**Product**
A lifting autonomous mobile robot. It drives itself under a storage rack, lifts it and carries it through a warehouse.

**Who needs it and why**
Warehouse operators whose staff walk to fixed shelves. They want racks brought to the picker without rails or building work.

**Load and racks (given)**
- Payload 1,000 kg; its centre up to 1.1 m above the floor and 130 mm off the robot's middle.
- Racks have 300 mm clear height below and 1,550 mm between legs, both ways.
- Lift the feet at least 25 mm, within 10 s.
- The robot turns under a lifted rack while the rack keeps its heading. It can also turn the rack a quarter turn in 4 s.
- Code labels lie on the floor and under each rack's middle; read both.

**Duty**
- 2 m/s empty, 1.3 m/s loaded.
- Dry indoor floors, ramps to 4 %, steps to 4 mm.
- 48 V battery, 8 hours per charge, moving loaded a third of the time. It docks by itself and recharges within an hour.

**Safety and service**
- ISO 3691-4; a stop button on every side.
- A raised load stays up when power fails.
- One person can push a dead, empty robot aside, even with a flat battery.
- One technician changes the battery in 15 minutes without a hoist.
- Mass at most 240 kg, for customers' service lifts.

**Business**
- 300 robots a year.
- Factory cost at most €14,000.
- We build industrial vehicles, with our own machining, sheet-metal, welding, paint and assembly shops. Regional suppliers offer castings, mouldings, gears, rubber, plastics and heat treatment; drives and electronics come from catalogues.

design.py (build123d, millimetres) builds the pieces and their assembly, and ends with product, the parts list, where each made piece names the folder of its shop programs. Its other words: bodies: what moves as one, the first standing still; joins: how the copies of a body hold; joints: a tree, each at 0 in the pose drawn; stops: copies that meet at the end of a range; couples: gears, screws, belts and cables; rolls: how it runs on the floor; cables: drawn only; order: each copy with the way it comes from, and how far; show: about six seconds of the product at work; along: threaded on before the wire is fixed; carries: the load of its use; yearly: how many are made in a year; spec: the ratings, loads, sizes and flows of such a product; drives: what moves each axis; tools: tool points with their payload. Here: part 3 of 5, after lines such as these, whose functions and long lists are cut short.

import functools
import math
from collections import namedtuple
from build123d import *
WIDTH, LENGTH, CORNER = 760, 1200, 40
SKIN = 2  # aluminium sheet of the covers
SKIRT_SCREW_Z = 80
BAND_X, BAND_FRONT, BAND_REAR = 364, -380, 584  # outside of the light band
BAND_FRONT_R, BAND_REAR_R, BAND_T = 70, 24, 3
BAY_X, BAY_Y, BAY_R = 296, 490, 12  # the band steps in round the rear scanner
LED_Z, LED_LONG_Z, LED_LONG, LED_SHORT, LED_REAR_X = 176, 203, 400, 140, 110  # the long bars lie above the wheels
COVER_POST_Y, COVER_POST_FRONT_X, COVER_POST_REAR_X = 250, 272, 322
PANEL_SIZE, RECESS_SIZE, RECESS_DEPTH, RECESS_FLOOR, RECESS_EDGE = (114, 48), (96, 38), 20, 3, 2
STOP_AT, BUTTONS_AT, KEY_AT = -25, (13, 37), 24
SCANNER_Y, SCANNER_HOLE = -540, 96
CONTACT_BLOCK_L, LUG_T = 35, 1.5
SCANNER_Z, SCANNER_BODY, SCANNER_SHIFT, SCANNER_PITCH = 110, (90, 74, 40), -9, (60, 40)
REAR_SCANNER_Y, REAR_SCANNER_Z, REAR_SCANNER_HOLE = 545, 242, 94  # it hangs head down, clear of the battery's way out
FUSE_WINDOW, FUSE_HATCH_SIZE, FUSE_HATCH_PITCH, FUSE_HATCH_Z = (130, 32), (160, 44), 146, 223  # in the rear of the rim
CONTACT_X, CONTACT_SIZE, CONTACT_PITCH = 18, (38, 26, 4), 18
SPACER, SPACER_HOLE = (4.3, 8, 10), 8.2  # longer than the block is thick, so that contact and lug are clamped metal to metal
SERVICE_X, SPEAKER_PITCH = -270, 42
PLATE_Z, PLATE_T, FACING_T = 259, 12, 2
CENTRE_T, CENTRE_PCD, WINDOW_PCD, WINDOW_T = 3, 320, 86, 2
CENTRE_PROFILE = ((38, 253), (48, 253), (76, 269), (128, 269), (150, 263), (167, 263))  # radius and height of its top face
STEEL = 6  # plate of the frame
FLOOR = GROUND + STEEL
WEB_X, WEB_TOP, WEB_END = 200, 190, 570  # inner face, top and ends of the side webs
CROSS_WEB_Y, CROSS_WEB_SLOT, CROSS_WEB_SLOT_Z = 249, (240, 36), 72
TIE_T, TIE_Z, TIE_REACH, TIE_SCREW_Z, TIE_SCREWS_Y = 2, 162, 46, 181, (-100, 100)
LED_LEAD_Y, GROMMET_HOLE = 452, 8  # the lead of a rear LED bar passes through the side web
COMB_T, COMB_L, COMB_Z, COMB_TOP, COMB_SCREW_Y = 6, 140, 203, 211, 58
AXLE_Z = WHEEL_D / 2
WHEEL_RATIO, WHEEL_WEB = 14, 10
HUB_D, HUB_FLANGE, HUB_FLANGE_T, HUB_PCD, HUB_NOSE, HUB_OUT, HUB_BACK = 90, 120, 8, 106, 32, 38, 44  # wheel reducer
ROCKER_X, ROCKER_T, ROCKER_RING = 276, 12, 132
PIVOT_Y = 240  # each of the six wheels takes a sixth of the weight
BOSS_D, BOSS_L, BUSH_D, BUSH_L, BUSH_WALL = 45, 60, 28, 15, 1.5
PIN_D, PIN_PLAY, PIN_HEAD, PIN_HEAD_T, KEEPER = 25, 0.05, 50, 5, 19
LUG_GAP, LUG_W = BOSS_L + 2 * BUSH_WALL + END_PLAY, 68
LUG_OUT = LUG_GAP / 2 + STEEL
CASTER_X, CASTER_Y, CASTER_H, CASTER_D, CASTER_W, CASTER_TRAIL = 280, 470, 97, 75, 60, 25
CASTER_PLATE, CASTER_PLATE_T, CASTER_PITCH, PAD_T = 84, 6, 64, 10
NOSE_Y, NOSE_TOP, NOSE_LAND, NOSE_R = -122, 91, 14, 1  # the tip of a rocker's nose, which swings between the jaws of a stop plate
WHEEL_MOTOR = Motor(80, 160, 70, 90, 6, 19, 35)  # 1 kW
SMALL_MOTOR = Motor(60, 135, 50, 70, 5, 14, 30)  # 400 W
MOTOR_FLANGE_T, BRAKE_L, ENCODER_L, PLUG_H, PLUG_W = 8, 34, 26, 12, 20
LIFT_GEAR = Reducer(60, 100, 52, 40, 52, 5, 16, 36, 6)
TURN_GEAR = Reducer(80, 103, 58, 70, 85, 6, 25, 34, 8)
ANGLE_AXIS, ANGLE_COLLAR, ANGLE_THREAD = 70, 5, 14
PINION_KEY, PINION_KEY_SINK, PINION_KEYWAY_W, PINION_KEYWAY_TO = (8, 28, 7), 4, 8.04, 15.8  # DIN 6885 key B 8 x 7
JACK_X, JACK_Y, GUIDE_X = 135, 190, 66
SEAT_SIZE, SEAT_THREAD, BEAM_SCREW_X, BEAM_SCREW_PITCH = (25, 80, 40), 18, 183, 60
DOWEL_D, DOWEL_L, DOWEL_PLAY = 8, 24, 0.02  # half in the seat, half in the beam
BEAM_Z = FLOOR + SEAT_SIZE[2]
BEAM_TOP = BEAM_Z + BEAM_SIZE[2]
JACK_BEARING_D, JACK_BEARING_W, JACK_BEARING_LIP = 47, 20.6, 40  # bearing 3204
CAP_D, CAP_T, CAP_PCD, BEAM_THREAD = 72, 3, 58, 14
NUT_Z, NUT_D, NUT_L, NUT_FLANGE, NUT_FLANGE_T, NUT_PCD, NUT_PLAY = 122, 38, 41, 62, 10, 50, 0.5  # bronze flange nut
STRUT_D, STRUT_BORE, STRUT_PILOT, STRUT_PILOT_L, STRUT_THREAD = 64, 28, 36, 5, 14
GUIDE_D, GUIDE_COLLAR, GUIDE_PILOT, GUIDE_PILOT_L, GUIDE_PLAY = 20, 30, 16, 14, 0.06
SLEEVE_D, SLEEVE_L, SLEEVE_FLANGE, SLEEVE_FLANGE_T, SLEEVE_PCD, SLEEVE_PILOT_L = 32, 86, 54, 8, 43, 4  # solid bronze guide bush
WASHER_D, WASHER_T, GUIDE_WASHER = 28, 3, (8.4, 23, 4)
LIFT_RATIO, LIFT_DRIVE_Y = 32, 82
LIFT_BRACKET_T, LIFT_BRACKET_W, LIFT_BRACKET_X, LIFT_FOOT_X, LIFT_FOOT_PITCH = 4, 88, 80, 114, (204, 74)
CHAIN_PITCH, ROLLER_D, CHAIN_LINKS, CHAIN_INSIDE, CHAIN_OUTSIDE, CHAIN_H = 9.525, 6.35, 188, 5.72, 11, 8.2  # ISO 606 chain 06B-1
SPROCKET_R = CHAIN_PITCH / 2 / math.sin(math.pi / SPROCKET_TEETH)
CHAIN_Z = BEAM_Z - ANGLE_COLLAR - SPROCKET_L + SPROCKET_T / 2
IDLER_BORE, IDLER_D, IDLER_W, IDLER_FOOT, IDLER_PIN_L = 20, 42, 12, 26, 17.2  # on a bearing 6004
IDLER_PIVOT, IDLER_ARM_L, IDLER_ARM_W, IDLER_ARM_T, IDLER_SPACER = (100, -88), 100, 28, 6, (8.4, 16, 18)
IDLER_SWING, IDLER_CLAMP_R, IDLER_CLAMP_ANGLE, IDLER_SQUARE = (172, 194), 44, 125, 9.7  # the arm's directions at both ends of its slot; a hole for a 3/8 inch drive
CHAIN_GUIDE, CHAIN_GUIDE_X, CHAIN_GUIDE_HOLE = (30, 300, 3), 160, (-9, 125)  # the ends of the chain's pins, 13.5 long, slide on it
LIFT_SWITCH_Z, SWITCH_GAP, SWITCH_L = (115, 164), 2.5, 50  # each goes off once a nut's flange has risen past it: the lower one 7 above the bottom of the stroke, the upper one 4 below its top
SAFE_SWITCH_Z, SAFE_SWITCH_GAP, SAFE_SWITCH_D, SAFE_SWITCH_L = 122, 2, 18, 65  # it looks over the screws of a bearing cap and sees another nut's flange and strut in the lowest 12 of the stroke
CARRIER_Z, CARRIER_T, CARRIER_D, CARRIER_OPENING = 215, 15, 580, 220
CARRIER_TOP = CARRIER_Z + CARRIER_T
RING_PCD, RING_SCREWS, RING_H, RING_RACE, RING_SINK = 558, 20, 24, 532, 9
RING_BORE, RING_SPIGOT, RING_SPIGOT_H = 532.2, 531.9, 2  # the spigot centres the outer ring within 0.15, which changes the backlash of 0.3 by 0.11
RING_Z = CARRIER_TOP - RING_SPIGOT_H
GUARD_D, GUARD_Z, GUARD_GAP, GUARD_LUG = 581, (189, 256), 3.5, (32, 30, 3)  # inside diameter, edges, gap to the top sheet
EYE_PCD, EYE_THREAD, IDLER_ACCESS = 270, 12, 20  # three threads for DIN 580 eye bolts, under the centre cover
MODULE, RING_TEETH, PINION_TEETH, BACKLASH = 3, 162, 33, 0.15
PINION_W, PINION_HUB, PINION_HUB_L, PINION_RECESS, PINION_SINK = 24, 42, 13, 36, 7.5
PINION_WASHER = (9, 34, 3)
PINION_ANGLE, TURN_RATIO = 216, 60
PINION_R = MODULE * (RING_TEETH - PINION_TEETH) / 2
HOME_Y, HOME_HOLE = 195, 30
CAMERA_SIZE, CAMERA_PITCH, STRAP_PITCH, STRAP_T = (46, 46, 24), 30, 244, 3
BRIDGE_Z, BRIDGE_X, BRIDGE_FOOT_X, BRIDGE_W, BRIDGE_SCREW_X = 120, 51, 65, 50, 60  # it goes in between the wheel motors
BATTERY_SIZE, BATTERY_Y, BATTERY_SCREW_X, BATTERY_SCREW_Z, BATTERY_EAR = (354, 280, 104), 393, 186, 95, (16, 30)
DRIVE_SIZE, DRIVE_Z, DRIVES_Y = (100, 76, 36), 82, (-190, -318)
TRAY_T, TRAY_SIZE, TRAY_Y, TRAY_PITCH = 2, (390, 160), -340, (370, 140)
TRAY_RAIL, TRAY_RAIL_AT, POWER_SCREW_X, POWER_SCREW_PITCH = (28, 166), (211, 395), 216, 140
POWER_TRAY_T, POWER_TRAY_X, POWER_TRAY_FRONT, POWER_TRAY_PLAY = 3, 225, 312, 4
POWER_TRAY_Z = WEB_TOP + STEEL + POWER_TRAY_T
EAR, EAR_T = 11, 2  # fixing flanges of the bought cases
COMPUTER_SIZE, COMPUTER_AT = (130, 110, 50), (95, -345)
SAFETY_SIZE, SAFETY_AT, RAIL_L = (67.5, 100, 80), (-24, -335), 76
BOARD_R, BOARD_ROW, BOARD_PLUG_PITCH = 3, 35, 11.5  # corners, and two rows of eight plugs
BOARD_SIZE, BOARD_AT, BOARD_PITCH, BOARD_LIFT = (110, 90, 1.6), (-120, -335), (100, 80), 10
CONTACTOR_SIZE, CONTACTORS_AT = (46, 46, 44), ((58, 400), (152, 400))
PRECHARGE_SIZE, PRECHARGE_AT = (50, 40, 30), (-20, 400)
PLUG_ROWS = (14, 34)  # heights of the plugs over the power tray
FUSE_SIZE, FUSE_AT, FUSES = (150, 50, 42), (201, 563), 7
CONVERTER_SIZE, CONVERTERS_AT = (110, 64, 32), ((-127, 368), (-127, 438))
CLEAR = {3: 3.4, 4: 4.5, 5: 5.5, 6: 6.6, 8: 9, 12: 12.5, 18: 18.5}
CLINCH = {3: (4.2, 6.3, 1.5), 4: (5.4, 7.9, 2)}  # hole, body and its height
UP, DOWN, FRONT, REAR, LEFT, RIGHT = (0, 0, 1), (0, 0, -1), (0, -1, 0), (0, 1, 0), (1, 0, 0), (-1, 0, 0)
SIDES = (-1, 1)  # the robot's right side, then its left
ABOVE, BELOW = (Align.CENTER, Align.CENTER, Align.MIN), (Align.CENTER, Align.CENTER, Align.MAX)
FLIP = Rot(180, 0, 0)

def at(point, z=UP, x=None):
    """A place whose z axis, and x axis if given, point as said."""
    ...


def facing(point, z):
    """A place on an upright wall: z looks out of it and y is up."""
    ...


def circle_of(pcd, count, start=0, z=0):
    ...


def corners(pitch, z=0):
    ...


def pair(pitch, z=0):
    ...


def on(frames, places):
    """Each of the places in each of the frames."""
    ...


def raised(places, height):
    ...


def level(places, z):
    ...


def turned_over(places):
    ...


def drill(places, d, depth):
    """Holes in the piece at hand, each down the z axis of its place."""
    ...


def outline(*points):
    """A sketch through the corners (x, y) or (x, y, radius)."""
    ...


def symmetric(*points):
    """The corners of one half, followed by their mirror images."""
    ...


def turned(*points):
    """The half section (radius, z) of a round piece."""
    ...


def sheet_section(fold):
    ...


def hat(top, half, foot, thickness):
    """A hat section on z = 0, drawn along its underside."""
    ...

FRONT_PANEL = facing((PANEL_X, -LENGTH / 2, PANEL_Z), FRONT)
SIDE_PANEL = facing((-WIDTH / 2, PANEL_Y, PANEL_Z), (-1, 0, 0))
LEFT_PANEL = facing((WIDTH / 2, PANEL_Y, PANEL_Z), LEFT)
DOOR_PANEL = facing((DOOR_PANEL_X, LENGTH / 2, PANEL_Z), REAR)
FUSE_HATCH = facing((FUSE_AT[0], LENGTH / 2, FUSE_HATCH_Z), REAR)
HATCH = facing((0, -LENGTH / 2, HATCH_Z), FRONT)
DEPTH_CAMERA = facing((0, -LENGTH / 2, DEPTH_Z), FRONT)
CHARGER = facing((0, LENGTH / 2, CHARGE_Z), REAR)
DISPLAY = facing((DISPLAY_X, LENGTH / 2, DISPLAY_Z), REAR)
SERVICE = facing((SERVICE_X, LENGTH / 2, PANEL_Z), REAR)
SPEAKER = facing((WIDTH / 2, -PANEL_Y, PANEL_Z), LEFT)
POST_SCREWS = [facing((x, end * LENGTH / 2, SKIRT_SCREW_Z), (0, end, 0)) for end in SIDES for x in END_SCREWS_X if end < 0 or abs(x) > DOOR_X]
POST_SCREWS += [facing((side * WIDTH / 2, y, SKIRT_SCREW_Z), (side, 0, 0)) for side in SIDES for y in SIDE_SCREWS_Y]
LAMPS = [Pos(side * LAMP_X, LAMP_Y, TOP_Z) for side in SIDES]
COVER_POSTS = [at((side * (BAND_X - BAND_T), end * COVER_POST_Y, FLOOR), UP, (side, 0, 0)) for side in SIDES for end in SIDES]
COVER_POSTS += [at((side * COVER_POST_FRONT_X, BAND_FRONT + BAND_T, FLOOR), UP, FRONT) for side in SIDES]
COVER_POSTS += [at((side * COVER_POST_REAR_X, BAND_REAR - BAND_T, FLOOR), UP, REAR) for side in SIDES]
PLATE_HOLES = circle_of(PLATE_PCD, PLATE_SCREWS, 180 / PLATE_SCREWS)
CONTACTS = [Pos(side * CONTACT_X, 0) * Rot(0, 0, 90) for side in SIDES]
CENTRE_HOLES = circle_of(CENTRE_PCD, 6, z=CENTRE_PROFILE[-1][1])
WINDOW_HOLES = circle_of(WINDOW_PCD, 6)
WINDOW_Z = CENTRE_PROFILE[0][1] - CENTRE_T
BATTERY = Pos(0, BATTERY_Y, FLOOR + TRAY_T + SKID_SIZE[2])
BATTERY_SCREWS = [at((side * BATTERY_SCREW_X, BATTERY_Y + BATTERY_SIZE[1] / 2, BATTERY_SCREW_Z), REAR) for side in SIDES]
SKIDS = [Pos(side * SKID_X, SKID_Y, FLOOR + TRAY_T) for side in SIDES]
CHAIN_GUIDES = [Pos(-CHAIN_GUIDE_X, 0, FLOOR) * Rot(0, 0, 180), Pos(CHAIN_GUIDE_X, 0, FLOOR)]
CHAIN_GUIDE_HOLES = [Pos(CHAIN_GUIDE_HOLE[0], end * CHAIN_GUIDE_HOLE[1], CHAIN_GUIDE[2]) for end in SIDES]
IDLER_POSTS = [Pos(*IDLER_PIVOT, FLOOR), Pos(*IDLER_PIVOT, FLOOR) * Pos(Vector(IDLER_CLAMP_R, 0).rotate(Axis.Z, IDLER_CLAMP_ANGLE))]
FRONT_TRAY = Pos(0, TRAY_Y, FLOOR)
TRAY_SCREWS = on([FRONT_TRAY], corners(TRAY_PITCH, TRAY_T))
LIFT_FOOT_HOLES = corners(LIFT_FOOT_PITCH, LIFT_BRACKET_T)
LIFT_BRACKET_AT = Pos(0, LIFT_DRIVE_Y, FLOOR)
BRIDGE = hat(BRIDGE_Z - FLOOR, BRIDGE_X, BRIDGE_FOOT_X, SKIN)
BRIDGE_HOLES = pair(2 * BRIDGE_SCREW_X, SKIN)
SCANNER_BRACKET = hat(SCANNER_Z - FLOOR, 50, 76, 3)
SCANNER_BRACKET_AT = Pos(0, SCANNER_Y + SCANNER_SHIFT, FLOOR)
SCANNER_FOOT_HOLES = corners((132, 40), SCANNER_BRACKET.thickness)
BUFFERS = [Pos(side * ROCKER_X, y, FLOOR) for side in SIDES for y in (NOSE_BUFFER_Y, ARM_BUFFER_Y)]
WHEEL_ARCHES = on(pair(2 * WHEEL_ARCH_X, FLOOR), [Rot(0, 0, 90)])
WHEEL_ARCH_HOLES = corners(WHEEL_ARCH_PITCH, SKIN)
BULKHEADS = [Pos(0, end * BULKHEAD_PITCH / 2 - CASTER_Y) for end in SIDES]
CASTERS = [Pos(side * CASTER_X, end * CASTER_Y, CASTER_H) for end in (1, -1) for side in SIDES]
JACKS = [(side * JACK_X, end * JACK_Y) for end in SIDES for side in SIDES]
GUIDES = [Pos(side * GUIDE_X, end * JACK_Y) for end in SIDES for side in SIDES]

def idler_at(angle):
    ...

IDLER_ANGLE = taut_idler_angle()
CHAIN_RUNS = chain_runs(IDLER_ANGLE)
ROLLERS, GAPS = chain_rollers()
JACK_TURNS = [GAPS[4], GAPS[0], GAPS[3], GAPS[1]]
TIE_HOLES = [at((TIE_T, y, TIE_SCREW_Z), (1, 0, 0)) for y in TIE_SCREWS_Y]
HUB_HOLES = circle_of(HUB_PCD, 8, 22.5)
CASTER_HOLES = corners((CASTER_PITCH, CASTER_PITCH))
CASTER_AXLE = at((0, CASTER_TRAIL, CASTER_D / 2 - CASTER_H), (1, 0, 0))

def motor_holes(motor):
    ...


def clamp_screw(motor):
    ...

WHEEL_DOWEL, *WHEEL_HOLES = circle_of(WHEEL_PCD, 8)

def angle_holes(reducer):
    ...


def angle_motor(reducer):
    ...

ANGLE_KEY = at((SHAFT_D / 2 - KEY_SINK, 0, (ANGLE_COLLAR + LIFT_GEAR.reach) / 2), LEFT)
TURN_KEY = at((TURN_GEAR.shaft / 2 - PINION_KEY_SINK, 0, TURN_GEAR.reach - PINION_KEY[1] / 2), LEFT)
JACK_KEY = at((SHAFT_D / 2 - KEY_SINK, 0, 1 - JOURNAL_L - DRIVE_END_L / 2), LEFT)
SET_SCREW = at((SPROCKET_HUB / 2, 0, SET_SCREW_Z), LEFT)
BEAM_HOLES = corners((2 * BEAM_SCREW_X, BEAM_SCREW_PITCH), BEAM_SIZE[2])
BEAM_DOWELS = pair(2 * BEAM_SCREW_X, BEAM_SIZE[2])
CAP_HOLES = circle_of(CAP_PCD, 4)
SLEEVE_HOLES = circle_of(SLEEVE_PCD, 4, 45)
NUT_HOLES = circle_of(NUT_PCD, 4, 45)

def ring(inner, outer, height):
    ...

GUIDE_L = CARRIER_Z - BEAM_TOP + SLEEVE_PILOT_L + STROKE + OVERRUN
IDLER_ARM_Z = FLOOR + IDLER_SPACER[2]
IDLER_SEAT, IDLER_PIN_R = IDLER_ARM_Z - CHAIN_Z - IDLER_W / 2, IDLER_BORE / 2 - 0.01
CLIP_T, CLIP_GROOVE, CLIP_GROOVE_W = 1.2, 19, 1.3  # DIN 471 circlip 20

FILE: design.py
def make_idler_pin():
    """Hangs under the arm, with its z axis downward."""
    r, groove = IDLER_PIN_R, IDLER_SEAT + IDLER_W
    with BuildPart() as pin:
        revolve(turned(
            (0, 0), (IDLER_FOOT / 2, 0), (IDLER_FOOT / 2, IDLER_SEAT), (r, IDLER_SEAT), (r, groove), (CLIP_GROOVE / 2, groove), (CLIP_GROOVE / 2, groove + CLIP_GROOVE_W),
            (r, groove + CLIP_GROOVE_W), (r, IDLER_PIN_L - 0.5), (r - 0.5, IDLER_PIN_L), (0, IDLER_PIN_L),
        ), Axis.Z)
        drill([Pos(0, 0, IDLER_PIN_L)], 8, IDLER_PIN_L)
    return pin.part


def make_idler_arm():
    """Swung by its square hole until the chain is taut, then clamped by two screws; all three are reached straight down, with the centre cover off.

    From a new chain it takes up 2.8 % of wear, and it gives way by 0.7 % for the chain to go on.
    """
    half = IDLER_ARM_W / 2
    start, sweep = IDLER_CLAMP_ANGLE - IDLER_SWING[1], IDLER_SWING[1] - IDLER_SWING[0]
    lobe, tip = -IDLER_CLAMP_R - 10, IDLER_ARM_L + half
    edge = outline((-half, half, half - 1), (-half, -half, 20), (5, lobe, 12), (IDLER_CLAMP_R, lobe, 20), (IDLER_ARM_L - 20, -half, 20), (tip, -half, half - 1), (tip, half, half - 1))
    with BuildLine() as slot:
        CenterArc((0, 0), IDLER_CLAMP_R, start, sweep)
    with BuildPart() as arm:
        with BuildSketch():
            add(edge)
            SlotArc(slot.edge(), CLEAR[8], mode=Mode.SUBTRACT)
            with Locations((IDLER_ARM_L / 2, -half)):
                RectangleRounded(IDLER_SQUARE, IDLER_SQUARE, 0.5, mode=Mode.SUBTRACT)
        extrude(amount=IDLER_ARM_T)
        drill([Pos(0, 0, IDLER_ARM_T), Pos(IDLER_ARM_L, 0, IDLER_ARM_T)], CLEAR[8], IDLER_ARM_T)
    return arm.part


def make_chain_guide():
    """A long run of the chain slides on it, level with the sprockets."""
    with BuildPart() as guide:
        with BuildSketch():
            RectangleRounded(*CHAIN_GUIDE[:2], 10)
        extrude(amount=CHAIN_GUIDE[2])
        drill(CHAIN_GUIDE_HOLES, CLEAR[4], CHAIN_GUIDE[2])
    return guide.part


def make_circlip():
    inner = CLIP_GROOVE / 2
    with BuildPart() as clip:
        with BuildSketch():
            with Locations((0, 0.5)):
                Circle(inner + 2.1)
            with Locations((0, -inner - 1)):
                RectangleRounded(11.6, 5.4, 1)
            Circle(inner, mode=Mode.SUBTRACT)
            with Locations((0, -inner)):
                Rectangle(3.6, inner, mode=Mode.SUBTRACT)
            with Locations((-3.8, -11), (3.8, -11)):
                Circle(1, mode=Mode.SUBTRACT)  # for the pliers
        extrude(amount=CLIP_T)
    return clip.part


def make_chain():
    with BuildLine() as pitch_line:
        for k, (middle, way, meets, wrapped, run) in enumerate(CHAIN_RUNS):
            spot = lambda share: middle + Vector(SPROCKET_R, 0).rotate(Axis.Z, meets + way * wrapped * share)
            ThreePointArc(spot(0), spot(0.5), spot(1))
            after, _, meets_after, *_ = CHAIN_RUNS[(k + 1) % len(CHAIN_RUNS)]
            Line(spot(1), after + Vector(SPROCKET_R, 0).rotate(Axis.Z, meets_after))
    inner, outer = sorted((pitch_line.wire().offset_2d(side * CHAIN_H / 2) for side in SIDES), key=lambda wire: Face(wire).area)
    with BuildPart() as chain:
        for side in SIDES:
            extrude(Pos(0, 0, side * CHAIN_INSIDE / 2) * Face(outer, [inner]), amount=(CHAIN_OUTSIDE - CHAIN_INSIDE) / 2, dir=(0, 0, side))
        with Locations(*ROLLERS):
            Cylinder(ROLLER_D / 2, CHAIN_INSIDE)
    return chain.part


LIFT_BRACKET = hat(BEAM_Z - FLOOR, LIFT_BRACKET_X, LIFT_FOOT_X, LIFT_BRACKET_T)


def make_lift_bracket():
    with BuildPart() as bracket:
        extrude(sheet_section(LIFT_BRACKET), amount=LIFT_BRACKET_W / 2, both=True)
        drill([Pos(0, 0, BEAM_Z - FLOOR)], LIFT_GEAR.pilot + 0.3, LIFT_BRACKET_T)
        drill(raised(angle_holes(LIFT_GEAR), BEAM_Z - FLOOR), CLEAR[5], LIFT_BRACKET_T)
        drill(LIFT_FOOT_HOLES, CLEAR[6], LIFT_BRACKET_T)
    return bracket.part


def make_switch(d, length):
    """Inductive switch with a threaded barrel; its face lies on z = 0."""
    with BuildPart() as switch:
        Cylinder(d / 2, length, align=BELOW)
    return switch.part


def hexagon(flats, height, bore):
    with BuildPart() as nut:
        with BuildSketch():
            RegularPolygon(flats / 2, 6, major_radius=False)
            Circle(bore / 2, mode=Mode.SUBTRACT)
        extrude(amount=height)
    return nut.part


def make_nyloc(d, flats, hexagon_h, height):
    with BuildPart() as nut:
        add(hexagon(flats, hexagon_h, d))
        revolve(turned((d / 2, hexagon_h), (0.47 * flats, hexagon_h), (0.4 * flats, height), (d / 2, height)), Axis.Z)
    return nut.part


def make_standoff(d, flats, length, stud):
    with BuildPart() as standoff:
        with BuildSketch():
            RegularPolygon(flats / 2, 6, major_radius=False)
        extrude(amount=length)
        Cylinder(d / 2, stud, align=BELOW)
        drill([Pos(0, 0, length)], d, 2 * d + 1)
    return standoff.part


def make_clinch_nut(d):
    hole, body, height = CLINCH[d]
    with BuildPart() as nut:
        revolve(turned((d / 2, -0.9), (hole / 2, -0.9), (hole / 2, 0), (body / 2, 0), (body / 2, height), (d / 2, height)), Axis.Z)
    return nut.part


# Turntable
PINION_AT = Vector(PINION_R, 0).rotate(Axis.Z, PINION_ANGLE)
RING_HOLES = circle_of(RING_PCD, RING_SCREWS, 180 / RING_SCREWS)
SINK, SINK_D = 7, 11  # counterbores in the carrier
GUARD_LUGS = circle_of(RING_PCD, 4)
CARRIER_WINDOWS = [(side * 215, 10) for side in SIDES]

def make_carrier():
    top = CARRIER_T
    struts, reducer = [Pos(x, y, top) for x, y in JACKS], [Pos(PINION_AT.X, PINION_AT.Y, top)]
    sunk = on(struts, NUT_HOLES) + on(reducer, angle_holes(TURN_GEAR))
    seat, spigot = top - RING_SPIGOT_H, RING_SPIGOT / 2
    with BuildPart() as carrier:
        revolve(turned((CARRIER_OPENING / 2, 0), (CARRIER_D / 2, 0), (CARRIER_D / 2, seat), (spigot, seat), (spigot, top - 0.5), (spigot - 0.5, top), (CARRIER_OPENING / 2, top)), Axis.Z)
        with BuildSketch():
            with Locations(*CARRIER_WINDOWS):
                SlotOverall(140, 64, rotation=90)
        extrude(amount=top, mode=Mode.SUBTRACT)
        drill(struts, STRUT_PILOT, top)
        drill(raised(GUIDES, top), GUIDE_PILOT, top)
        drill(reducer, TURN_GEAR.pilot, top)
        drill(sunk, CLEAR[6], top)
        drill(sunk, SINK_D, SINK)
        drill(raised(RING_HOLES, top), 8, top)
        drill(raised(GUARD_LUGS, top), 5, top)
        drill(circle_of(EYE_PCD, 3, 30, top), EYE_THREAD, top)
        drill(circle_of(CENTRE_PCD, 6, z=top) + pair(STRAP_PITCH, top), 4, top)
        drill([Pos(0, HOME_Y, top)], CLEAR[12], top)
        drill([Pos(*IDLER_PIVOT, top)], IDLER_ACCESS, top)
    return carrier.part


GUARD_SEAM = 0.2


def make_guard():
    """A smooth hoop round carrier and slewing ring that never leaves the hole in the top sheet, so that no slot opens there for a finger"""
    with BuildPart() as guard:
        add(ring(GUARD_D, GUARD_D + 2 * SKIN, GUARD_Z[1] - GUARD_Z[0]))
        with Locations((GUARD_D / 2, 0)):  # welded shut
            Box(4 * SKIN, GUARD_SEAM, GUARD_Z[1], align=ABOVE, mode=Mode.SUBTRACT)
    return guard.part


def make_guard_lug():
    with BuildPart() as lug:
        with BuildSketch():
            RectangleRounded(*GUARD_LUG[:2], 3)
            with Locations((-RING_PCD / 2, 0)):
                Circle(GUARD_D / 2, mode=Mode.INTERSECT)
        extrude(amount=-GUARD_LUG[2])
        drill([Pos()], CLEAR[5], GUARD_LUG[2])
    return lug.part


def gear(teeth, inner, outer, thinner):
    """An involute wheel of 20 degrees between those radii, with a tooth on +x."""
    pitch, base = MODULE * teeth / 2, MODULE * teeth / 2 * math.cos(math.radians(20))
    involute = lambda r: math.tan(a := math.acos(min(base / r, 1))) - a
    half = lambda r: (math.pi * MODULE / 2 - thinner) / (2 * pitch) + involute(pitch) - involute(r)
    radii = [max(inner, base), (max(inner, base) + outer) / 2, outer]
    spot = lambda r, side, tooth=0: (r * math.cos(a := 2 * math.pi * tooth / teeth + side * half(r)), r * math.sin(a))
    with BuildLine() as tooth:
        for side in SIDES:
            ThreePointArc(*[spot(r, side) for r in radii])
            if inner < base:
                Line(spot(inner, side), spot(base, side))
        RadiusArc(spot(outer, -1), spot(outer, 1), -outer)
        RadiusArc(spot(inner, 1), spot(inner, -1, 1), -inner)
    return Face(Wire([edge.rotate(Axis.Z, 360 * k / teeth) for k in range(teeth) for edge in tooth.edges()]))


PINION_L = PINION_HUB_L + PINION_W
PINION_TIP = MODULE * (PINION_TEETH + 2) / 2


def make_pinion():
    with BuildPart() as pinion:
        extrude(Plane.XY.offset(PINION_HUB_L) * gear(PINION_TEETH, PINION_TIP - 2.25 * MODULE, PINION_TIP, BACKLASH), amount=PINION_W, dir=UP)
        Cylinder(PINION_HUB / 2, PINION_HUB_L, align=ABOVE)
        drill([Pos(0, 0, PINION_L)], TURN_GEAR.shaft, PINION_L)
        drill([Pos(0, 0, PINION_L)], PINION_RECESS, PINION_SINK)
        with Locations((PINION_KEYWAY_TO / 2, 0)):
            Box(PINION_KEYWAY_TO, PINION_KEYWAY_W, PINION_L, align=ABOVE, mode=Mode.SUBTRACT)
    return pinion.part


def make_pinion_washer():
    return ring(*PINION_WASHER)


RACE_Z, INNER_RING_Z = RING_H / 2 + 3, 5


def make_outer_ring():
    r = RING_BORE / 2
    with BuildPart() as outer:
        revolve(turned((r, 0), (CARRIER_D / 2, 0), (CARRIER_D / 2, RING_H), (r, RING_H), (r, RACE_Z + 4.1), (r + 4, RACE_Z), (r, RACE_Z - 4.1)), Axis.Z)
        drill(raised(RING_HOLES, RING_H), CLEAR[8], RING_H)
        drill(raised(RING_HOLES, RING_H), 14, RING_SINK)
    return outer.part


def make_inner_ring():
    r, top, pitch = RING_RACE / 2, PLATE_Z - RING_Z, MODULE * RING_TEETH / 2
    with BuildPart() as inner:
        revolve(turned((pitch - 2 * MODULE, INNER_RING_Z), (r, INNER_RING_Z), (r, RACE_Z - 4), (r + 4, RACE_Z), (r, RACE_Z + 4), (r, top), (pitch - 2 * MODULE, top)), Axis.Z)
        extrude(Rot(0, 0, PINION_ANGLE) * gear(RING_TEETH, pitch - 0.9 * MODULE, pitch + 1.25 * MODULE, -BACKLASH), amount=top, dir=UP, mode=Mode.SUBTRACT)
        drill(raised(PLATE_HOLES, top), 8, 18)
    return inner.part


CAMERA_HOLES = corners((CAMERA_PITCH, CAMERA_PITCH))


def make_camera_strap():
    with BuildPart() as strap:
        with BuildSketch():
            RectangleRounded(STRAP_PITCH + 20, CAMERA_SIZE[1], 8)
        extrude(amount=-STRAP_T)
        drill(pair(STRAP_PITCH), CLEAR[4], STRAP_T)
        drill(CAMERA_HOLES, CLEAR[3], STRAP_T)
    return strap.part


def make_camera_bridge():
    with BuildPart() as bridge:
        extrude(sheet_section(BRIDGE), amount=BRIDGE_W / 2, both=True)
        drill(BRIDGE_HOLES, CLEAR[4], SKIN)
        drill(raised(CAMERA_HOLES, BRIDGE_Z - FLOOR), CLEAR[3], SKIN)
    return bridge.part


CAMERA_PLUG = at((0, -CAMERA_SIZE[1] / 2 - 8, 12), FRONT)


def make_code_camera():
    with BuildPart() as camera:
        with BuildSketch():
            RectangleRounded(*CAMERA_SIZE[:2], 4)
        extrude(amount=CAMERA_SIZE[2])
        with Locations((0, 0, CAMERA_SIZE[2])):
            Cylinder(9, 4, align=ABOVE)  # lens, in a ring of lamps
        drill(circle_of(32, 8, z=CAMERA_SIZE[2]), 5, 1)
        with Locations(CAMERA_PLUG):
            Cylinder(6, 8, align=BELOW)
        drill(turned_over(CAMERA_HOLES), 3, 8)
    return camera.part


def make_scanner_bracket():
    with BuildPart() as bracket:
        extrude(sheet_section(SCANNER_BRACKET), amount=30, both=True)
        drill(SCANNER_FOOT_HOLES + corners(SCANNER_PITCH, SCANNER_Z - FLOOR), CLEAR[5], SCANNER_BRACKET.thickness)
    return bracket.part


REAR_BRACKET = hat(REAR_SCANNER_Z + 3 - POWER_TRAY_Z, 80, 106, 3)
REAR_BRACKET_AT = Pos(0, REAR_SCANNER_Y + SCANNER_SHIFT, POWER_TRAY_Z)
REAR_FOOT_HOLES = corners((192, 40), REAR_BRACKET.thickness)


def make_rear_scanner_bracket():
    with BuildPart() as bracket:
        extrude(sheet_section(REAR_BRACKET), amount=30, both=True)
        drill(REAR_FOOT_HOLES, CLEAR[4], REAR_BRACKET.thickness)
        drill(corners(SCANNER_PITCH, REAR_SCANNER_Z + REAR_BRACKET.thickness - POWER_TRAY_Z), CLEAR[5], REAR_BRACKET.thickness)
    return bracket.part


# Electrics
def ear_holes(size):
    return pair(size[0] + EAR, EAR_T)


def plugs(size, count, y=0):
    """A row of plugs on top of a case: where their cables leave."""
    return [Pos((k + 0.5 - count / 2) * size[0] / count, y, size[2] + 6) for k in range(count)]


def wall_plugs(size, count, end, z):
    """A row of plugs in the front (end -1) or the rear wall of a case."""
    return [at((plug.position.X, end * (size[1] / 2 + 6), z), (0, end, 0)) for plug in plugs(size, count)]


def flanged_case(size, sockets, fins=0):
    """A bought case with a fixing flange at each end, keyed plugs in its sockets, and cooling fins."""
    with BuildPart() as case:
        with BuildSketch():
            RectangleRounded(size[0] + 2 * EAR, size[1], 3)
        extrude(amount=EAR_T)
        Box(*size, align=ABOVE)
        if fins:
            with Locations((0, -size[1] / 5, size[2])):
                with GridLocations(size[0] / fins, 0, fins, 1):
                    Box(size[0] / fins / 2, 0.6 * size[1], 6, align=BELOW, mode=Mode.SUBTRACT)
        with Locations(*sockets):
            Box(11, 11, 6, align=BELOW)
        drill(ear_holes(size), CLEAR[4], EAR_T)
    return case.part


DRIVE_PLUGS = [wall_plugs(DRIVE_SIZE, 9, 1, 14 if k % 2 else 30)[k] for k in range(9)]
COMPUTER_PLUGS = plugs(COMPUTER_SIZE, 9, 40)
SAFETY_PLUGS = [place for y in (36, 12, -12, -36) for place in plugs(SAFETY_SIZE, 5, y)]
FUSE_PLUGS = [place for z in PLUG_ROWS for place in wall_plugs(FUSE_SIZE, 6, -1, z)]
CONTACTOR_PLUGS = [place for end in (1, -1) for z in PLUG_ROWS[::-1] for place in wall_plugs(CONTACTOR_SIZE, 2, end, z)]
PRECHARGE_PLUGS = wall_plugs(PRECHARGE_SIZE, 1, 1, PLUG_ROWS[0]) + wall_plugs(PRECHARGE_SIZE, 2, -1, PLUG_ROWS[0])
CONVERTER_PLUGS = wall_plugs(CONVERTER_SIZE, 6, 1, PLUG_ROWS[0])
BATTERY_PLUGS = [at((x, BATTERY_SIZE[1] / 2 + 12, z), REAR) for x, z in ((160, 88), (135, 64), (105, 30), (80, 30), (160, 30), (-160, 92))]
AERIALS = [Pos(side * 45, 22, COMPUTER_SIZE[2]) for side in SIDES]


def make_servo_drive():
    return flanged_case(DRIVE_SIZE, DRIVE_PLUGS, 10)


def make_computer():
    return flanged_case(COMPUTER_SIZE, COMPUTER_PLUGS, 13)


def make_aerial():
    with BuildPart() as aerial:
        revolve(turned((0, 0), (5, 0), (5, 25), (3.5, 30), (3, 110, 2), (0, 110)), Axis.Z)
    return aerial.part


def make_fuse_block():
    """Its fuses pull out to the rear, through the fuse hatch."""
    with BuildPart() as block:
        add(flanged_case(FUSE_SIZE, FUSE_PLUGS))
        with Locations((0, FUSE_SIZE[1] / 2 + 3, FUSE_HATCH_Z - POWER_TRAY_Z)):
            with GridLocations(FUSE_WINDOW[0] / (FUSES + 1), 0, FUSES, 1):
                Box(9, 6, 24)
    return block.part


def make_precharge_unit():
    return flanged_case(PRECHARGE_SIZE, PRECHARGE_PLUGS)


def make_contactor():
    return flanged_case(CONTACTOR_SIZE, CONTACTOR_PLUGS)


def make_converter():
    return flanged_case(CONVERTER_SIZE, CONVERTER_PLUGS, 11)


RAIL_H = 7.5
RAIL_HOLES = pair(RAIL_L - 14, 1)


def make_rail():
    """IEC 60715 top-hat rail 35 x 7.5, along x."""
    with BuildPart() as rail:
        extrude(Plane.YZ * outline(*symmetric((13.5, 0), (13.5, RAIL_H - 1), (17.5, RAIL_H - 1), (17.5, RAIL_H), (12.5, RAIL_H), (12.5, 1))), amount=RAIL_L / 2, both=True)
        drill(RAIL_HOLES, CLEAR[4], 1)
    return rail.part


def make_safety_controller():
    with BuildPart() as case:
        Box(*SAFETY_SIZE, align=ABOVE)
        for side in SIDES:  # its clip grips the rail's edges
            hook = outline((side * 17.5, 0), (side * 17.5, -1), (side * 15.5, -1), (side * 15.5, -3), (side * 22, -3), (side * 22, 0))
            extrude(Plane.YZ * hook, amount=SAFETY_SIZE[0] / 2, both=True)
        with Locations(*SAFETY_PLUGS):
            Box(11, 11, 6, align=BELOW)
    return case.part


def make_battery():
    """Slides in from the rear until its nose is in the cross web and its ears lie on the lugs."""
    (width, length, height), z = BATTERY_SIZE, BATTERY.position.Z
    with BuildPart() as battery:
        Box(*BATTERY_SIZE, align=ABOVE)
        with BuildSketch(Plane.XZ.offset(length / 2)):
            with Locations((0, CROSS_WEB_SLOT_Z - z)):
                SlotOverall(CROSS_WEB_SLOT[0] - 1, CROSS_WEB_SLOT[1] - 1)
        extrude(amount=10, taper=3)
        with Locations((0, (length - EAR_T) / 2, BATTERY_SCREW_Z - z)):
            Box(width + 2 * BATTERY_EAR[0], EAR_T, BATTERY_EAR[1])
        with BuildSketch(Plane.XY.offset(height - 34)):  # handle
            with Locations((0, length / 2)):
                RectangleRounded(120, 68, 14)
                RectangleRounded(104, 52, 6, mode=Mode.SUBTRACT)
        extrude(amount=10)
        with Locations(*pair(width, height - 30)):  # a grip for each hand
            Box(40, 100, 28, mode=Mode.SUBTRACT)
        with Locations(*BATTERY_PLUGS):
            Box(17, 22, 12, align=BELOW)
        drill(on([BATTERY.inverse()], BATTERY_SCREWS), CLEAR[6], EAR_T)
    return battery.part


BOARD_HOLES = corners(BOARD_PITCH)
BOARD_PLUGS = [Pos((k - 3.5) * BOARD_PLUG_PITCH, end * BOARD_ROW, BOARD_SIZE[2]) for end in (1, -1) for k in range(8)]


def make_controller_board():
    with BuildPart() as board:
        with BuildSketch():
            RectangleRounded(*BOARD_SIZE[:2], BOARD_R)
        extrude(amount=BOARD_SIZE[2])
        drill(raised(BOARD_HOLES, BOARD_SIZE[2]), 3.2, BOARD_SIZE[2])
    return board.part


TRAY_TOP = FLOOR + TRAY_T
COMPUTER, RAIL, BOARD_FOOT = Pos(*COMPUTER_AT, TRAY_TOP), Pos(*SAFETY_AT, TRAY_TOP), Pos(*BOARD_AT, TRAY_TOP)
SAFETY, BOARD = RAIL * Pos(0, 0, RAIL_H), BOARD_FOOT * Pos(0, 0, BOARD_LIFT)
FUSE = Pos(*FUSE_AT, POWER_TRAY_Z)
PRECHARGE = Pos(*PRECHARGE_AT, POWER_TRAY_Z)
CONTACTORS = [Pos(*p, POWER_TRAY_Z) for p in CONTACTORS_AT]
CONVERTERS = [Pos(*p, POWER_TRAY_Z) * Rot(0, 0, turn) for p, turn in zip(CONVERTERS_AT, (180, 0))]
FRONT_UNIT_SCREWS = on([COMPUTER], ear_holes(COMPUTER_SIZE)) + on([RAIL], RAIL_HOLES)
POWER_UNIT_SCREWS = on([FUSE], ear_holes(FUSE_SIZE)) + on(CONTACTORS, ear_holes(CONTACTOR_SIZE)) + on(CONVERTERS, ear_holes(CONVERTER_SIZE))
POWER_UNIT_SCREWS += on([PRECHARGE], ear_holes(PRECHARGE_SIZE)) + on([REAR_BRACKET_AT], REAR_FOOT_HOLES)
POWER_X = WEB_X + STEEL
POWER_TRAY_SCREWS = [Pos(side * POWER_SCREW_X, TRAY_RAIL_AT[1] + end * POWER_SCREW_PITCH / 2, POWER_TRAY_Z) for side in SIDES for end in SIDES]


def make_front_tray():
    with BuildPart() as tray:
        with BuildSketch(Plane(FRONT_TRAY)):
            RectangleRounded(*TRAY_SIZE, 6)
        extrude(amount=TRAY_T)
        drill(TRAY_SCREWS, CLEAR[5], TRAY_T)
        drill(level(FRONT_UNIT_SCREWS, TRAY_TOP), CLINCH[4][0], TRAY_T)
        drill(on([BOARD_FOOT], BOARD_HOLES), CLINCH[3][0], TRAY_T)
    return tray.part


def make_power_tray():
    """Its tail is the ceiling of the rear scanner's bay."""
    wing, bay, rear = BAY_X - POWER_TRAY_PLAY, BAY_Y + POWER_TRAY_PLAY, LENGTH / 2 - POWER_TRAY_PLAY
    edge = outline(*symmetric((POWER_TRAY_X, POWER_TRAY_FRONT, 5), (POWER_TRAY_X, bay, 3), (wing, bay, BAY_R), (wing, rear, 5)))
    with BuildPart() as tray:
        extrude(Plane.XY.offset(POWER_TRAY_Z - POWER_TRAY_T) * edge, amount=POWER_TRAY_T)
        drill([Pos(0, REAR_SCANNER_Y, POWER_TRAY_Z)], REAR_SCANNER_HOLE, POWER_TRAY_T)
        drill(POWER_TRAY_SCREWS, CLEAR[5], POWER_TRAY_T)
        drill(level(POWER_UNIT_SCREWS, POWER_TRAY_Z), CLINCH[4][0], POWER_TRAY_T)
    return tray.part


# Where the copies stand; of a pair, the right one comes before the left one
HERE, HALF_TURN = [Pos()], Rot(0, 0, 180)
INSIDE = Pos(0, 0, -SKIN)


def sided(x, y=0, z=0):
    """A place on the left, after the same one turned about on the right."""
    return [Pos(-x, y, z) * HALF_TURN, Pos(x, y, z)]


def behind(places, depth):
    """Places that look the other way, so deep behind these."""
    return turned_over(raised(places, -depth))


PIVOTS = [facing((side * ROCKER_X, PIVOT_Y, AXLE_Z), (side, 0, 0)) for side in SIDES]
HUBS = [facing((side * (ROCKER_X - ROCKER_T / 2), 0, AXLE_Z), (side, 0, 0)) for side in SIDES]
WHEEL_MOTORS = raised(HUBS, -HUB_BACK)
BEAMS = [Pos(0, end * JACK_Y, BEAM_Z) for end in SIDES]
JACK_SEATS = [Pos(x, y, BEAM_TOP) for x, y in JACKS]
LEAD_SCREWS = [seat * Rot(0, 0, turn) for seat, turn in zip(JACK_SEATS, JACK_TURNS)]
NUTS = level(JACK_SEATS, NUT_Z)
LIFT_REDUCER = at((0, LIFT_DRIVE_Y, BEAM_Z), DOWN)
LIFT_SHAFT = LIFT_REDUCER * Rot(0, 0, -GAPS[2])
TURN_REDUCER = Pos(PINION_AT.X, PINION_AT.Y, CARRIER_Z)
TURN_SHAFT = TURN_REDUCER * Rot(0, 0, PINION_ANGLE)
REDUCER_INPUTS = [LIFT_REDUCER * angle_motor(LIFT_GEAR), TURN_REDUCER * angle_motor(TURN_GEAR)]
SMALL_MOTORS = [REDUCER_INPUTS[0], REDUCER_INPUTS[1] * Rot(0, 0, -90)]
SPROCKETS = raised(LEAD_SCREWS, CHAIN_Z - BEAM_TOP) + [Pos(0, LIFT_DRIVE_Y, CHAIN_Z) * Rot(0, 0, GAPS[2])]
IDLER = Pos(0, 0, IDLER_ARM_Z) * Pos(idler_at(IDLER_ANGLE)) * FLIP
IDLER_WASHERS = level(IDLER_POSTS, IDLER_ARM_Z + IDLER_ARM_T)
END_WASHERS = turned_over(level(GUIDES, CARRIER_Z - GUIDE_L))
PINION_END = TURN_REDUCER * Pos(0, 0, ANGLE_COLLAR + PINION_L - PINION_SINK)
LIFT_SWITCHES = [at((JACK_X, -JACK_Y - STRUT_D / 2 - SWITCH_GAP, z), REAR) for z in LIFT_SWITCH_Z]
SAFE_SWITCH = at((-JACK_X, -JACK_Y - NUT_FLANGE / 2 - SAFE_SWITCH_GAP, SAFE_SWITCH_Z), REAR)
HOME_SWITCH = Pos(0, HOME_Y, PLATE_Z - SWITCH_GAP)
FLOOR_CAMERA, RACK_CAMERA = Pos(0, 0, BRIDGE_Z - SKIN) * FLIP * HALF_TURN, Pos(0, 0, CARRIER_Z)
SCANNERS = [Pos(0, SCANNER_Y, SCANNER_Z), Pos(0, REAR_SCANNER_Y, REAR_SCANNER_Z) * Rot(0, 180, 0)]
DRIVES = [facing((side * POWER_X, y, DRIVE_Z), (side, 0, 0)) for side in SIDES for y in DRIVES_Y]
PANELS = [FRONT_PANEL, SIDE_PANEL, LEFT_PANEL, DOOR_PANEL]
STOPS = on(PANELS, [Pos(STOP_AT, 0, -SKIN - RECESS_DEPTH)])
KEY_SWITCH, RELEASE_SWITCH, RESCUE_SOCKET = on(PANELS[1:], [Pos(KEY_AT, 0, -SKIN - RECESS_DEPTH)])
BUTTONS = [FRONT_PANEL * Pos(x, 0, -SKIN - RECESS_DEPTH) for x in BUTTONS_AT]
CHARGE_CONTACTS = on([CHARGER * INSIDE], CONTACTS)
LUGS = raised(CHARGE_CONTACTS, -SPACER[2])
LONG_LEDS = [facing((side * (BAND_X - BAND_T), 0, LED_LONG_Z), (-side, 0, 0)) for side in SIDES]
SHORT_LEDS = [
    facing(point, way) for side in SIDES for point, way in (
        ((side * LED_SHORT, BAND_FRONT + BAND_T, LED_Z), REAR),
        ((side * (BAND_X - BAND_T), (COVER_POST_Y + BAND_REAR) / 2, LED_Z), (-side, 0, 0)),
        ((side * LED_REAR_X, BAY_Y - BAND_T, LED_Z), FRONT),
    )
]
SKIRT_POSTS = on(POST_SCREWS, [Pos(0, -SKIRT_SCREW_Z, -SKIN - STEEL / 2) * Rot(-90, 0, 0)])
SPEAKER_HOLES = on([SPEAKER], corners((SPEAKER_PITCH, SPEAKER_PITCH)))

PLACES = {
    **dict.fromkeys((
        "Base plate", "Front skirt", "Rear skirt", "Front deck", "Rear deck", "Top sheet", "Rim", "Soffit", "Right light band", "Left light band",
        "Depth bracket", "Centre cover", "Front tray", "Power tray", "Battery floor", "Battery door",
    ), HERE),
    "Side web": pair(2 * WEB_X + STEEL),
    "Cross web": [Pos(0, end * CROSS_WEB_Y) for end in SIDES],
    "Bulkhead": BULKHEADS,
    "Caster shelf": sided(CASTER_X, -CASTER_Y, CASTER_H),
    "Gusset": on(sided(ROCKER_X, PIVOT_Y), [Pos(0, end * (LUG_W + STEEL) / 2) for end in SIDES]),
    "Stop plate": sided(ROCKER_X, NOSE_Y + STEEL / 2),
    "Pivot lug": on(sided(ROCKER_X, PIVOT_Y), pair(LUG_GAP + STEEL)),
    "Beam seat": [place for end in SIDES for place in sided(WEB_X - SEAT_SIZE[0] / 2, end * JACK_Y, FLOOR)],
    "Skirt post": [place if place.position.dot(place.x_axis.direction) > 0 else place * HALF_TURN for place in SKIRT_POSTS],
    "Wheel post": on(pair(WIDTH - 2 * SKIN - STEEL), [HALF_TURN, Pos()]),
    "Door post": sided(0, LENGTH / 2 - SKIN - STEEL / 2),
    "Door sill": [Pos(0, LENGTH / 2 - SKIN - STEEL / 2, FLOOR)],
    "Battery lug": sided(0, BATTERY_Y + BATTERY_SIZE[1] / 2 - EAR_T - STEEL / 2),
    "Tray rail": sided(*TRAY_RAIL_AT, WEB_TOP),
    "Battery skid": SKIDS,
    "Dowel": level(on(BEAMS, BEAM_DOWELS[:1]), BEAM_Z - DOWEL_L / 2),
    "Diamond pin": level(on(BEAMS, BEAM_DOWELS[1:]), BEAM_Z - DOWEL_L / 2),
    "Wheel arch": WHEEL_ARCHES,
    "Tie angle": sided(POWER_X),
    "Cable comb": pair(2 * WEB_X - COMB_T),
    "Buffer": BUFFERS,
    "Grommet": [at((side * POWER_X, LED_LEAD_Y, LED_Z), (side, 0, 0)) for side in SIDES],
    "Side rocker": pair(2 * ROCKER_X),
    "Pivot boss": PIVOTS,
    "Pivot bush": raised(on(PIVOTS, [Pos(), FLIP]), BOSS_L / 2),
    "Pivot pin": raised(PIVOTS, LUG_OUT),
    "Caster pad": CASTERS[:2],
    **dict.fromkeys(("Caster plate", "Caster fork"), CASTERS),
    "Caster wheel": on(CASTERS, [CASTER_AXLE * FLIP, CASTER_AXLE]),
    "Caster nut": behind(on(CASTERS, CASTER_HOLES), CASTER_PLATE_T),
    **dict.fromkeys(("Wheel reducer", "Wheel reducer output", "Wheel centre", "Wheel tread"), HUBS),
    **dict.fromkeys(("Wheel reducer input", "Wheel stator", "Wheel rotor", "Wheel brake", "Wheel encoder"), WHEEL_MOTORS),
    "Jack beam": BEAMS,
    **dict.fromkeys(("Jack bearing outer", "Jack bearing inner", "Lock nut"), raised(JACK_SEATS, -JACK_BEARING_W)),
    "Bearing cap": JACK_SEATS,
    "Lead screw": LEAD_SCREWS,
    **dict.fromkeys(("Lead nut", "Strut"), NUTS),
    "Guide bush": level(GUIDES, BEAM_TOP),
    "Guide post": level(GUIDES, CARRIER_Z),
    "Guide washer": level(GUIDES, CARRIER_TOP),
    "End washer": END_WASHERS,
    "Parallel key": on(LEAD_SCREWS, [JACK_KEY]) + [LIFT_SHAFT * ANGLE_KEY],
    "Pinion key": [TURN_SHAFT * TURN_KEY],
    "Pinion washer": [PINION_END],
    "Sprocket": SPROCKETS,
    "Chain": [Pos(0, 0, CHAIN_Z)],
    "Chain guide": CHAIN_GUIDES,
    "Idler spacer": IDLER_POSTS,
    "Idler arm": [Pos(*IDLER_PIVOT, IDLER_ARM_Z) * Rot(0, 0, IDLER_ANGLE)],
    "Idler washer": IDLER_WASHERS,
    "Idler pin": [IDLER],
    "Idler race": raised([IDLER], IDLER_SEAT),
    "Idler sprocket": on(level([IDLER], CHAIN_Z), [Rot(0, 0, GAPS[5])]),
    "Circlip": raised([IDLER], IDLER_SEAT + IDLER_W),
    "Lift bracket": [LIFT_BRACKET_AT],
    "Lift reducer": [LIFT_REDUCER],
    "Lift reducer output": [LIFT_SHAFT],
    "Lift reducer input": REDUCER_INPUTS[:1],
    **dict.fromkeys(("Servo stator", "Servo rotor", "Servo brake", "Servo encoder"), SMALL_MOTORS),
    "Turn reducer": [TURN_REDUCER],
    "Turn reducer output": [TURN_SHAFT],
    "Turn reducer input": REDUCER_INPUTS[1:],
    "Pinion": raised([TURN_SHAFT], ANGLE_COLLAR),
    **dict.fromkeys(("Carrier", "Camera strap"), [Pos(0, 0, CARRIER_Z)]),
    **dict.fromkeys(("Outer ring", "Inner ring"), [Pos(0, 0, RING_Z)]),
    "Guard": [Pos(0, 0, GUARD_Z[0]) * Rot(0, 0, 45)],
    "Guard lug": raised(GUARD_LUGS, CARRIER_Z),
    "Load plate": [Pos(0, 0, PLATE_Z)],
    "Plate facing": [Pos(0, 0, PLATE_Z + PLATE_T)],
    "Cover standoff": level(CENTRE_HOLES, CARRIER_TOP),
    "Camera window": [Pos(0, 0, FLOOR + WINDOW_T), Pos(0, 0, WINDOW_Z)],
    "Window ring": [Pos(0, 0, WINDOW_Z - WINDOW_T)],
    "Inductive switch": LIFT_SWITCHES + [HOME_SWITCH],

    "Switch nut": [at((JACK_X, end * STEEL / 2 - CROSS_WEB_Y, z), (0, end, 0)) for z in LIFT_SWITCH_Z for end in SIDES] + [at((0, HOME_Y, CARRIER_TOP)), at((0, HOME_Y, CARRIER_Z), DOWN)],
    "Safe switch": [SAFE_SWITCH],
    "Safe switch nut": [at((-JACK_X, end * STEEL / 2 - CROSS_WEB_Y, SAFE_SWITCH_Z), (0, end, 0)) for end in SIDES],
    "Camera bridge": [Pos(0, 0, FLOOR)],
    "Code camera": [FLOOR_CAMERA, RACK_CAMERA],
    "Scanner bracket": [SCANNER_BRACKET_AT],
    "Rear scanner bracket": [REAR_BRACKET_AT],
    "Scanner body": SCANNERS,
    "Scanner head": raised(SCANNERS, SCANNER_BODY[2]),
    **dict.fromkeys(("Depth camera", "Depth lenses"), [DEPTH_CAMERA * INSIDE]),
    "Battery": [BATTERY],
    "Servo drive": DRIVES,
    "Computer": [COMPUTER],
    "Aerial": on([COMPUTER], AERIALS),
    "Rail": [RAIL],
    "Safety controller": [SAFETY],
    "Controller board": [BOARD],
    "Board standoff": on([BOARD_FOOT], BOARD_HOLES),
    "Board clinch nut": behind(on([BOARD_FOOT], BOARD_HOLES), TRAY_T),
    "Front clinch nut": turned_over(level(FRONT_UNIT_SCREWS, FLOOR)),
    "Power clinch nut": turned_over(level(POWER_UNIT_SCREWS, POWER_TRAY_Z - POWER_TRAY_T)),
    "Fuse block": [FUSE],
    "Fuse hatch": [FUSE_HATCH],
    "Rim clinch nut": behind(on([FUSE_HATCH], pair(FUSE_HATCH_PITCH)), SKIN),
    "Precharge unit": [PRECHARGE],
    "Contactor": CONTACTORS,
    "Converter 24 V": CONVERTERS[:1],
    "Converter 12 V": CONVERTERS[1:],
    "Cover post": COVER_POSTS,
    "Wheel hatch": pair(WIDTH - SKIN),
    "Square hatch": [HATCH * INSIDE],
    **dict.fromkeys(("Rub strip", "Bumper switch"), [Pos(), HALF_TURN]),
    "Front recess": [FRONT_PANEL * INSIDE],
    "Side recess": on(PANELS[1:], [INSIDE]),
    **dict.fromkeys(("Stop body", "Stop head"), STOPS),
    **dict.fromkeys(("Key switch", "Key"), [KEY_SWITCH]),
    **dict.fromkeys(("Release switch", "Release knob"), [RELEASE_SWITCH]),
    "Rescue socket": [RESCUE_SOCKET],
    "Contact block": STOPS + [KEY_SWITCH, RELEASE_SWITCH],
    "Panel nut": raised(STOPS + [KEY_SWITCH, RELEASE_SWITCH, RESCUE_SOCKET], -RECESS_FLOOR) + [SERVICE * INSIDE],
    **dict.fromkeys(("Reset button", "Reset cap"), BUTTONS[:1]),
    **dict.fromkeys(("Start button", "Start cap"), BUTTONS[1:]),
    "Button nut": behind(BUTTONS, RECESS_FLOOR),
    "Service socket": [SERVICE],
    **dict.fromkeys(("Display", "Display screen"), [DISPLAY * INSIDE]),
    "Speaker": [SPEAKER * INSIDE],
    "Speaker nut": behind(SPEAKER_HOLES, 2 * SKIN),
    "Charge block": [CHARGER * INSIDE],
    "Charge contact": CHARGE_CONTACTS,
    "Contact spacer": on(LUGS, pair(CONTACT_PITCH)),
    "Cable lug": LUGS,
    "Contact nut": behind(on(LUGS, pair(CONTACT_PITCH)), LUG_T),
    "Marker lamp": LAMPS,
    "Long LED bar": LONG_LEDS,
    "Short LED bar": SHORT_LEDS,
}

CAP, BUTTON, SUNK, GRUB = "ISO4762", "ISO7380", "ISO10642", "ISO4026"
# Screws in tapped metal go in with medium thread-locker, except beside acrylic; it is not listed under the joins
SCREWS = {  # standard, thread, length and places
    "Tie screw": (CAP, 5, 8, on(PLACES["Tie angle"], TIE_HOLES)),
    "Arch screw": (CAP, 5, 8, on(WHEEL_ARCHES, WHEEL_ARCH_HOLES)),
    "Comb screw": (CAP, 4, 10, [at((side * (WEB_X - COMB_T), end * COMB_SCREW_Y, TIE_SCREW_Z), (-side, 0, 0)) for side in SIDES for end in SIDES]),
    "Keeper screw": (CAP, 5, 10, on(PLACES["Pivot pin"], [Pos(0, -KEEPER, PIN_HEAD_T)])),
    "Caster screw": (CAP, 8, 30, raised(on(CASTERS, CASTER_HOLES), PAD_T)),
    "Hub screw": (CAP, 6, 20, behind(on(HUBS, HUB_HOLES), HUB_FLANGE_T)),
    "Wheel motor screw": (CAP, 6, 20, behind(on(WHEEL_MOTORS, motor_holes(WHEEL_MOTOR)), MOTOR_FLANGE_T)),
    "Wheel clamp screw": (CAP, 4, 12, on(WHEEL_MOTORS, [clamp_screw(WHEEL_MOTOR)])),
    "Servo clamp screw": (CAP, 4, 12, on(REDUCER_INPUTS, [clamp_screw(SMALL_MOTOR)])),
    "Wheel screw": (CAP, 6, 20, raised(on(HUBS, WHEEL_HOLES), HUB_OUT + WHEEL_WEB)),
    "Beam screw": (CAP, 8, 45, on(BEAMS, BEAM_HOLES)),
    "Cap screw": (CAP, 5, 12, raised(on(JACK_SEATS, CAP_HOLES), CAP_T)),
    "Nut screw": (CAP, 6, 20, behind(on(NUTS, NUT_HOLES), NUT_FLANGE_T)),
    "Bush screw": (CAP, 5, 20, raised(on(PLACES["Guide bush"], SLEEVE_HOLES), SLEEVE_FLANGE_T)),
    "End screw": (BUTTON, 6, 12, raised(END_WASHERS, WASHER_T)),
    "Pinion screw": (BUTTON, 8, 16, raised([PINION_END], PINION_WASHER[2])),
    "Set screw": (GRUB, 5, 8, on(SPROCKETS, [SET_SCREW])),
    "Idler screw": (CAP, 8, 20, level([IDLER], IDLER_ARM_Z + IDLER_ARM_T)),
    "Arm screw": (CAP, 8, 35, raised(IDLER_WASHERS, GUIDE_WASHER[2])),
    "Chain guide screw": (BUTTON, 4, 8, on(CHAIN_GUIDES, CHAIN_GUIDE_HOLES)),
    "Lift bracket screw": (CAP, 6, 10, on([LIFT_BRACKET_AT], LIFT_FOOT_HOLES)),
    "Lift reducer screw": (CAP, 5, 12, raised(on([LIFT_REDUCER], angle_holes(LIFT_GEAR)), LIFT_BRACKET_T)),
    "Servo screw": (CAP, 5, 16, behind(on(SMALL_MOTORS, motor_holes(SMALL_MOTOR)), MOTOR_FLANGE_T)),
    "Turn reducer screw": (CAP, 6, 20, level(on([TURN_REDUCER], angle_holes(TURN_GEAR)), CARRIER_TOP - SINK)),
    "Guard screw": (CAP, 5, 12, behind(PLACES["Guard lug"], GUARD_LUG[2])),
    "Strut screw": (CAP, 6, 20, level(on(NUTS, NUT_HOLES), CARRIER_TOP - SINK)),
    "Guide screw": (CAP, 8, 20, raised(PLACES["Guide washer"], GUIDE_WASHER[2])),
    "Ring screw": (CAP, 8, 30, level(RING_HOLES, RING_Z + RING_H - RING_SINK)),
    "Plate screw": (SUNK, 8, 25, level(PLATE_HOLES, PLATE_Z + PLATE_T)),
    "Centre screw": (BUTTON, 4, 10, CENTRE_HOLES),
    "Window screw": (BUTTON, 3, 8, level(WINDOW_HOLES, FLOOR + WINDOW_T) + level(WINDOW_HOLES, CENTRE_PROFILE[0][1])),
    "Strap screw": (CAP, 4, 12, behind(pair(STRAP_PITCH, CARRIER_Z), STRAP_T)),
    "Camera screw": (CAP, 3, 8, behind(on([FLOOR_CAMERA], CAMERA_HOLES), SKIN) + behind(on([RACK_CAMERA], CAMERA_HOLES), STRAP_T)),
    "Bridge screw": (CAP, 4, 8, raised(BRIDGE_HOLES, FLOOR)),
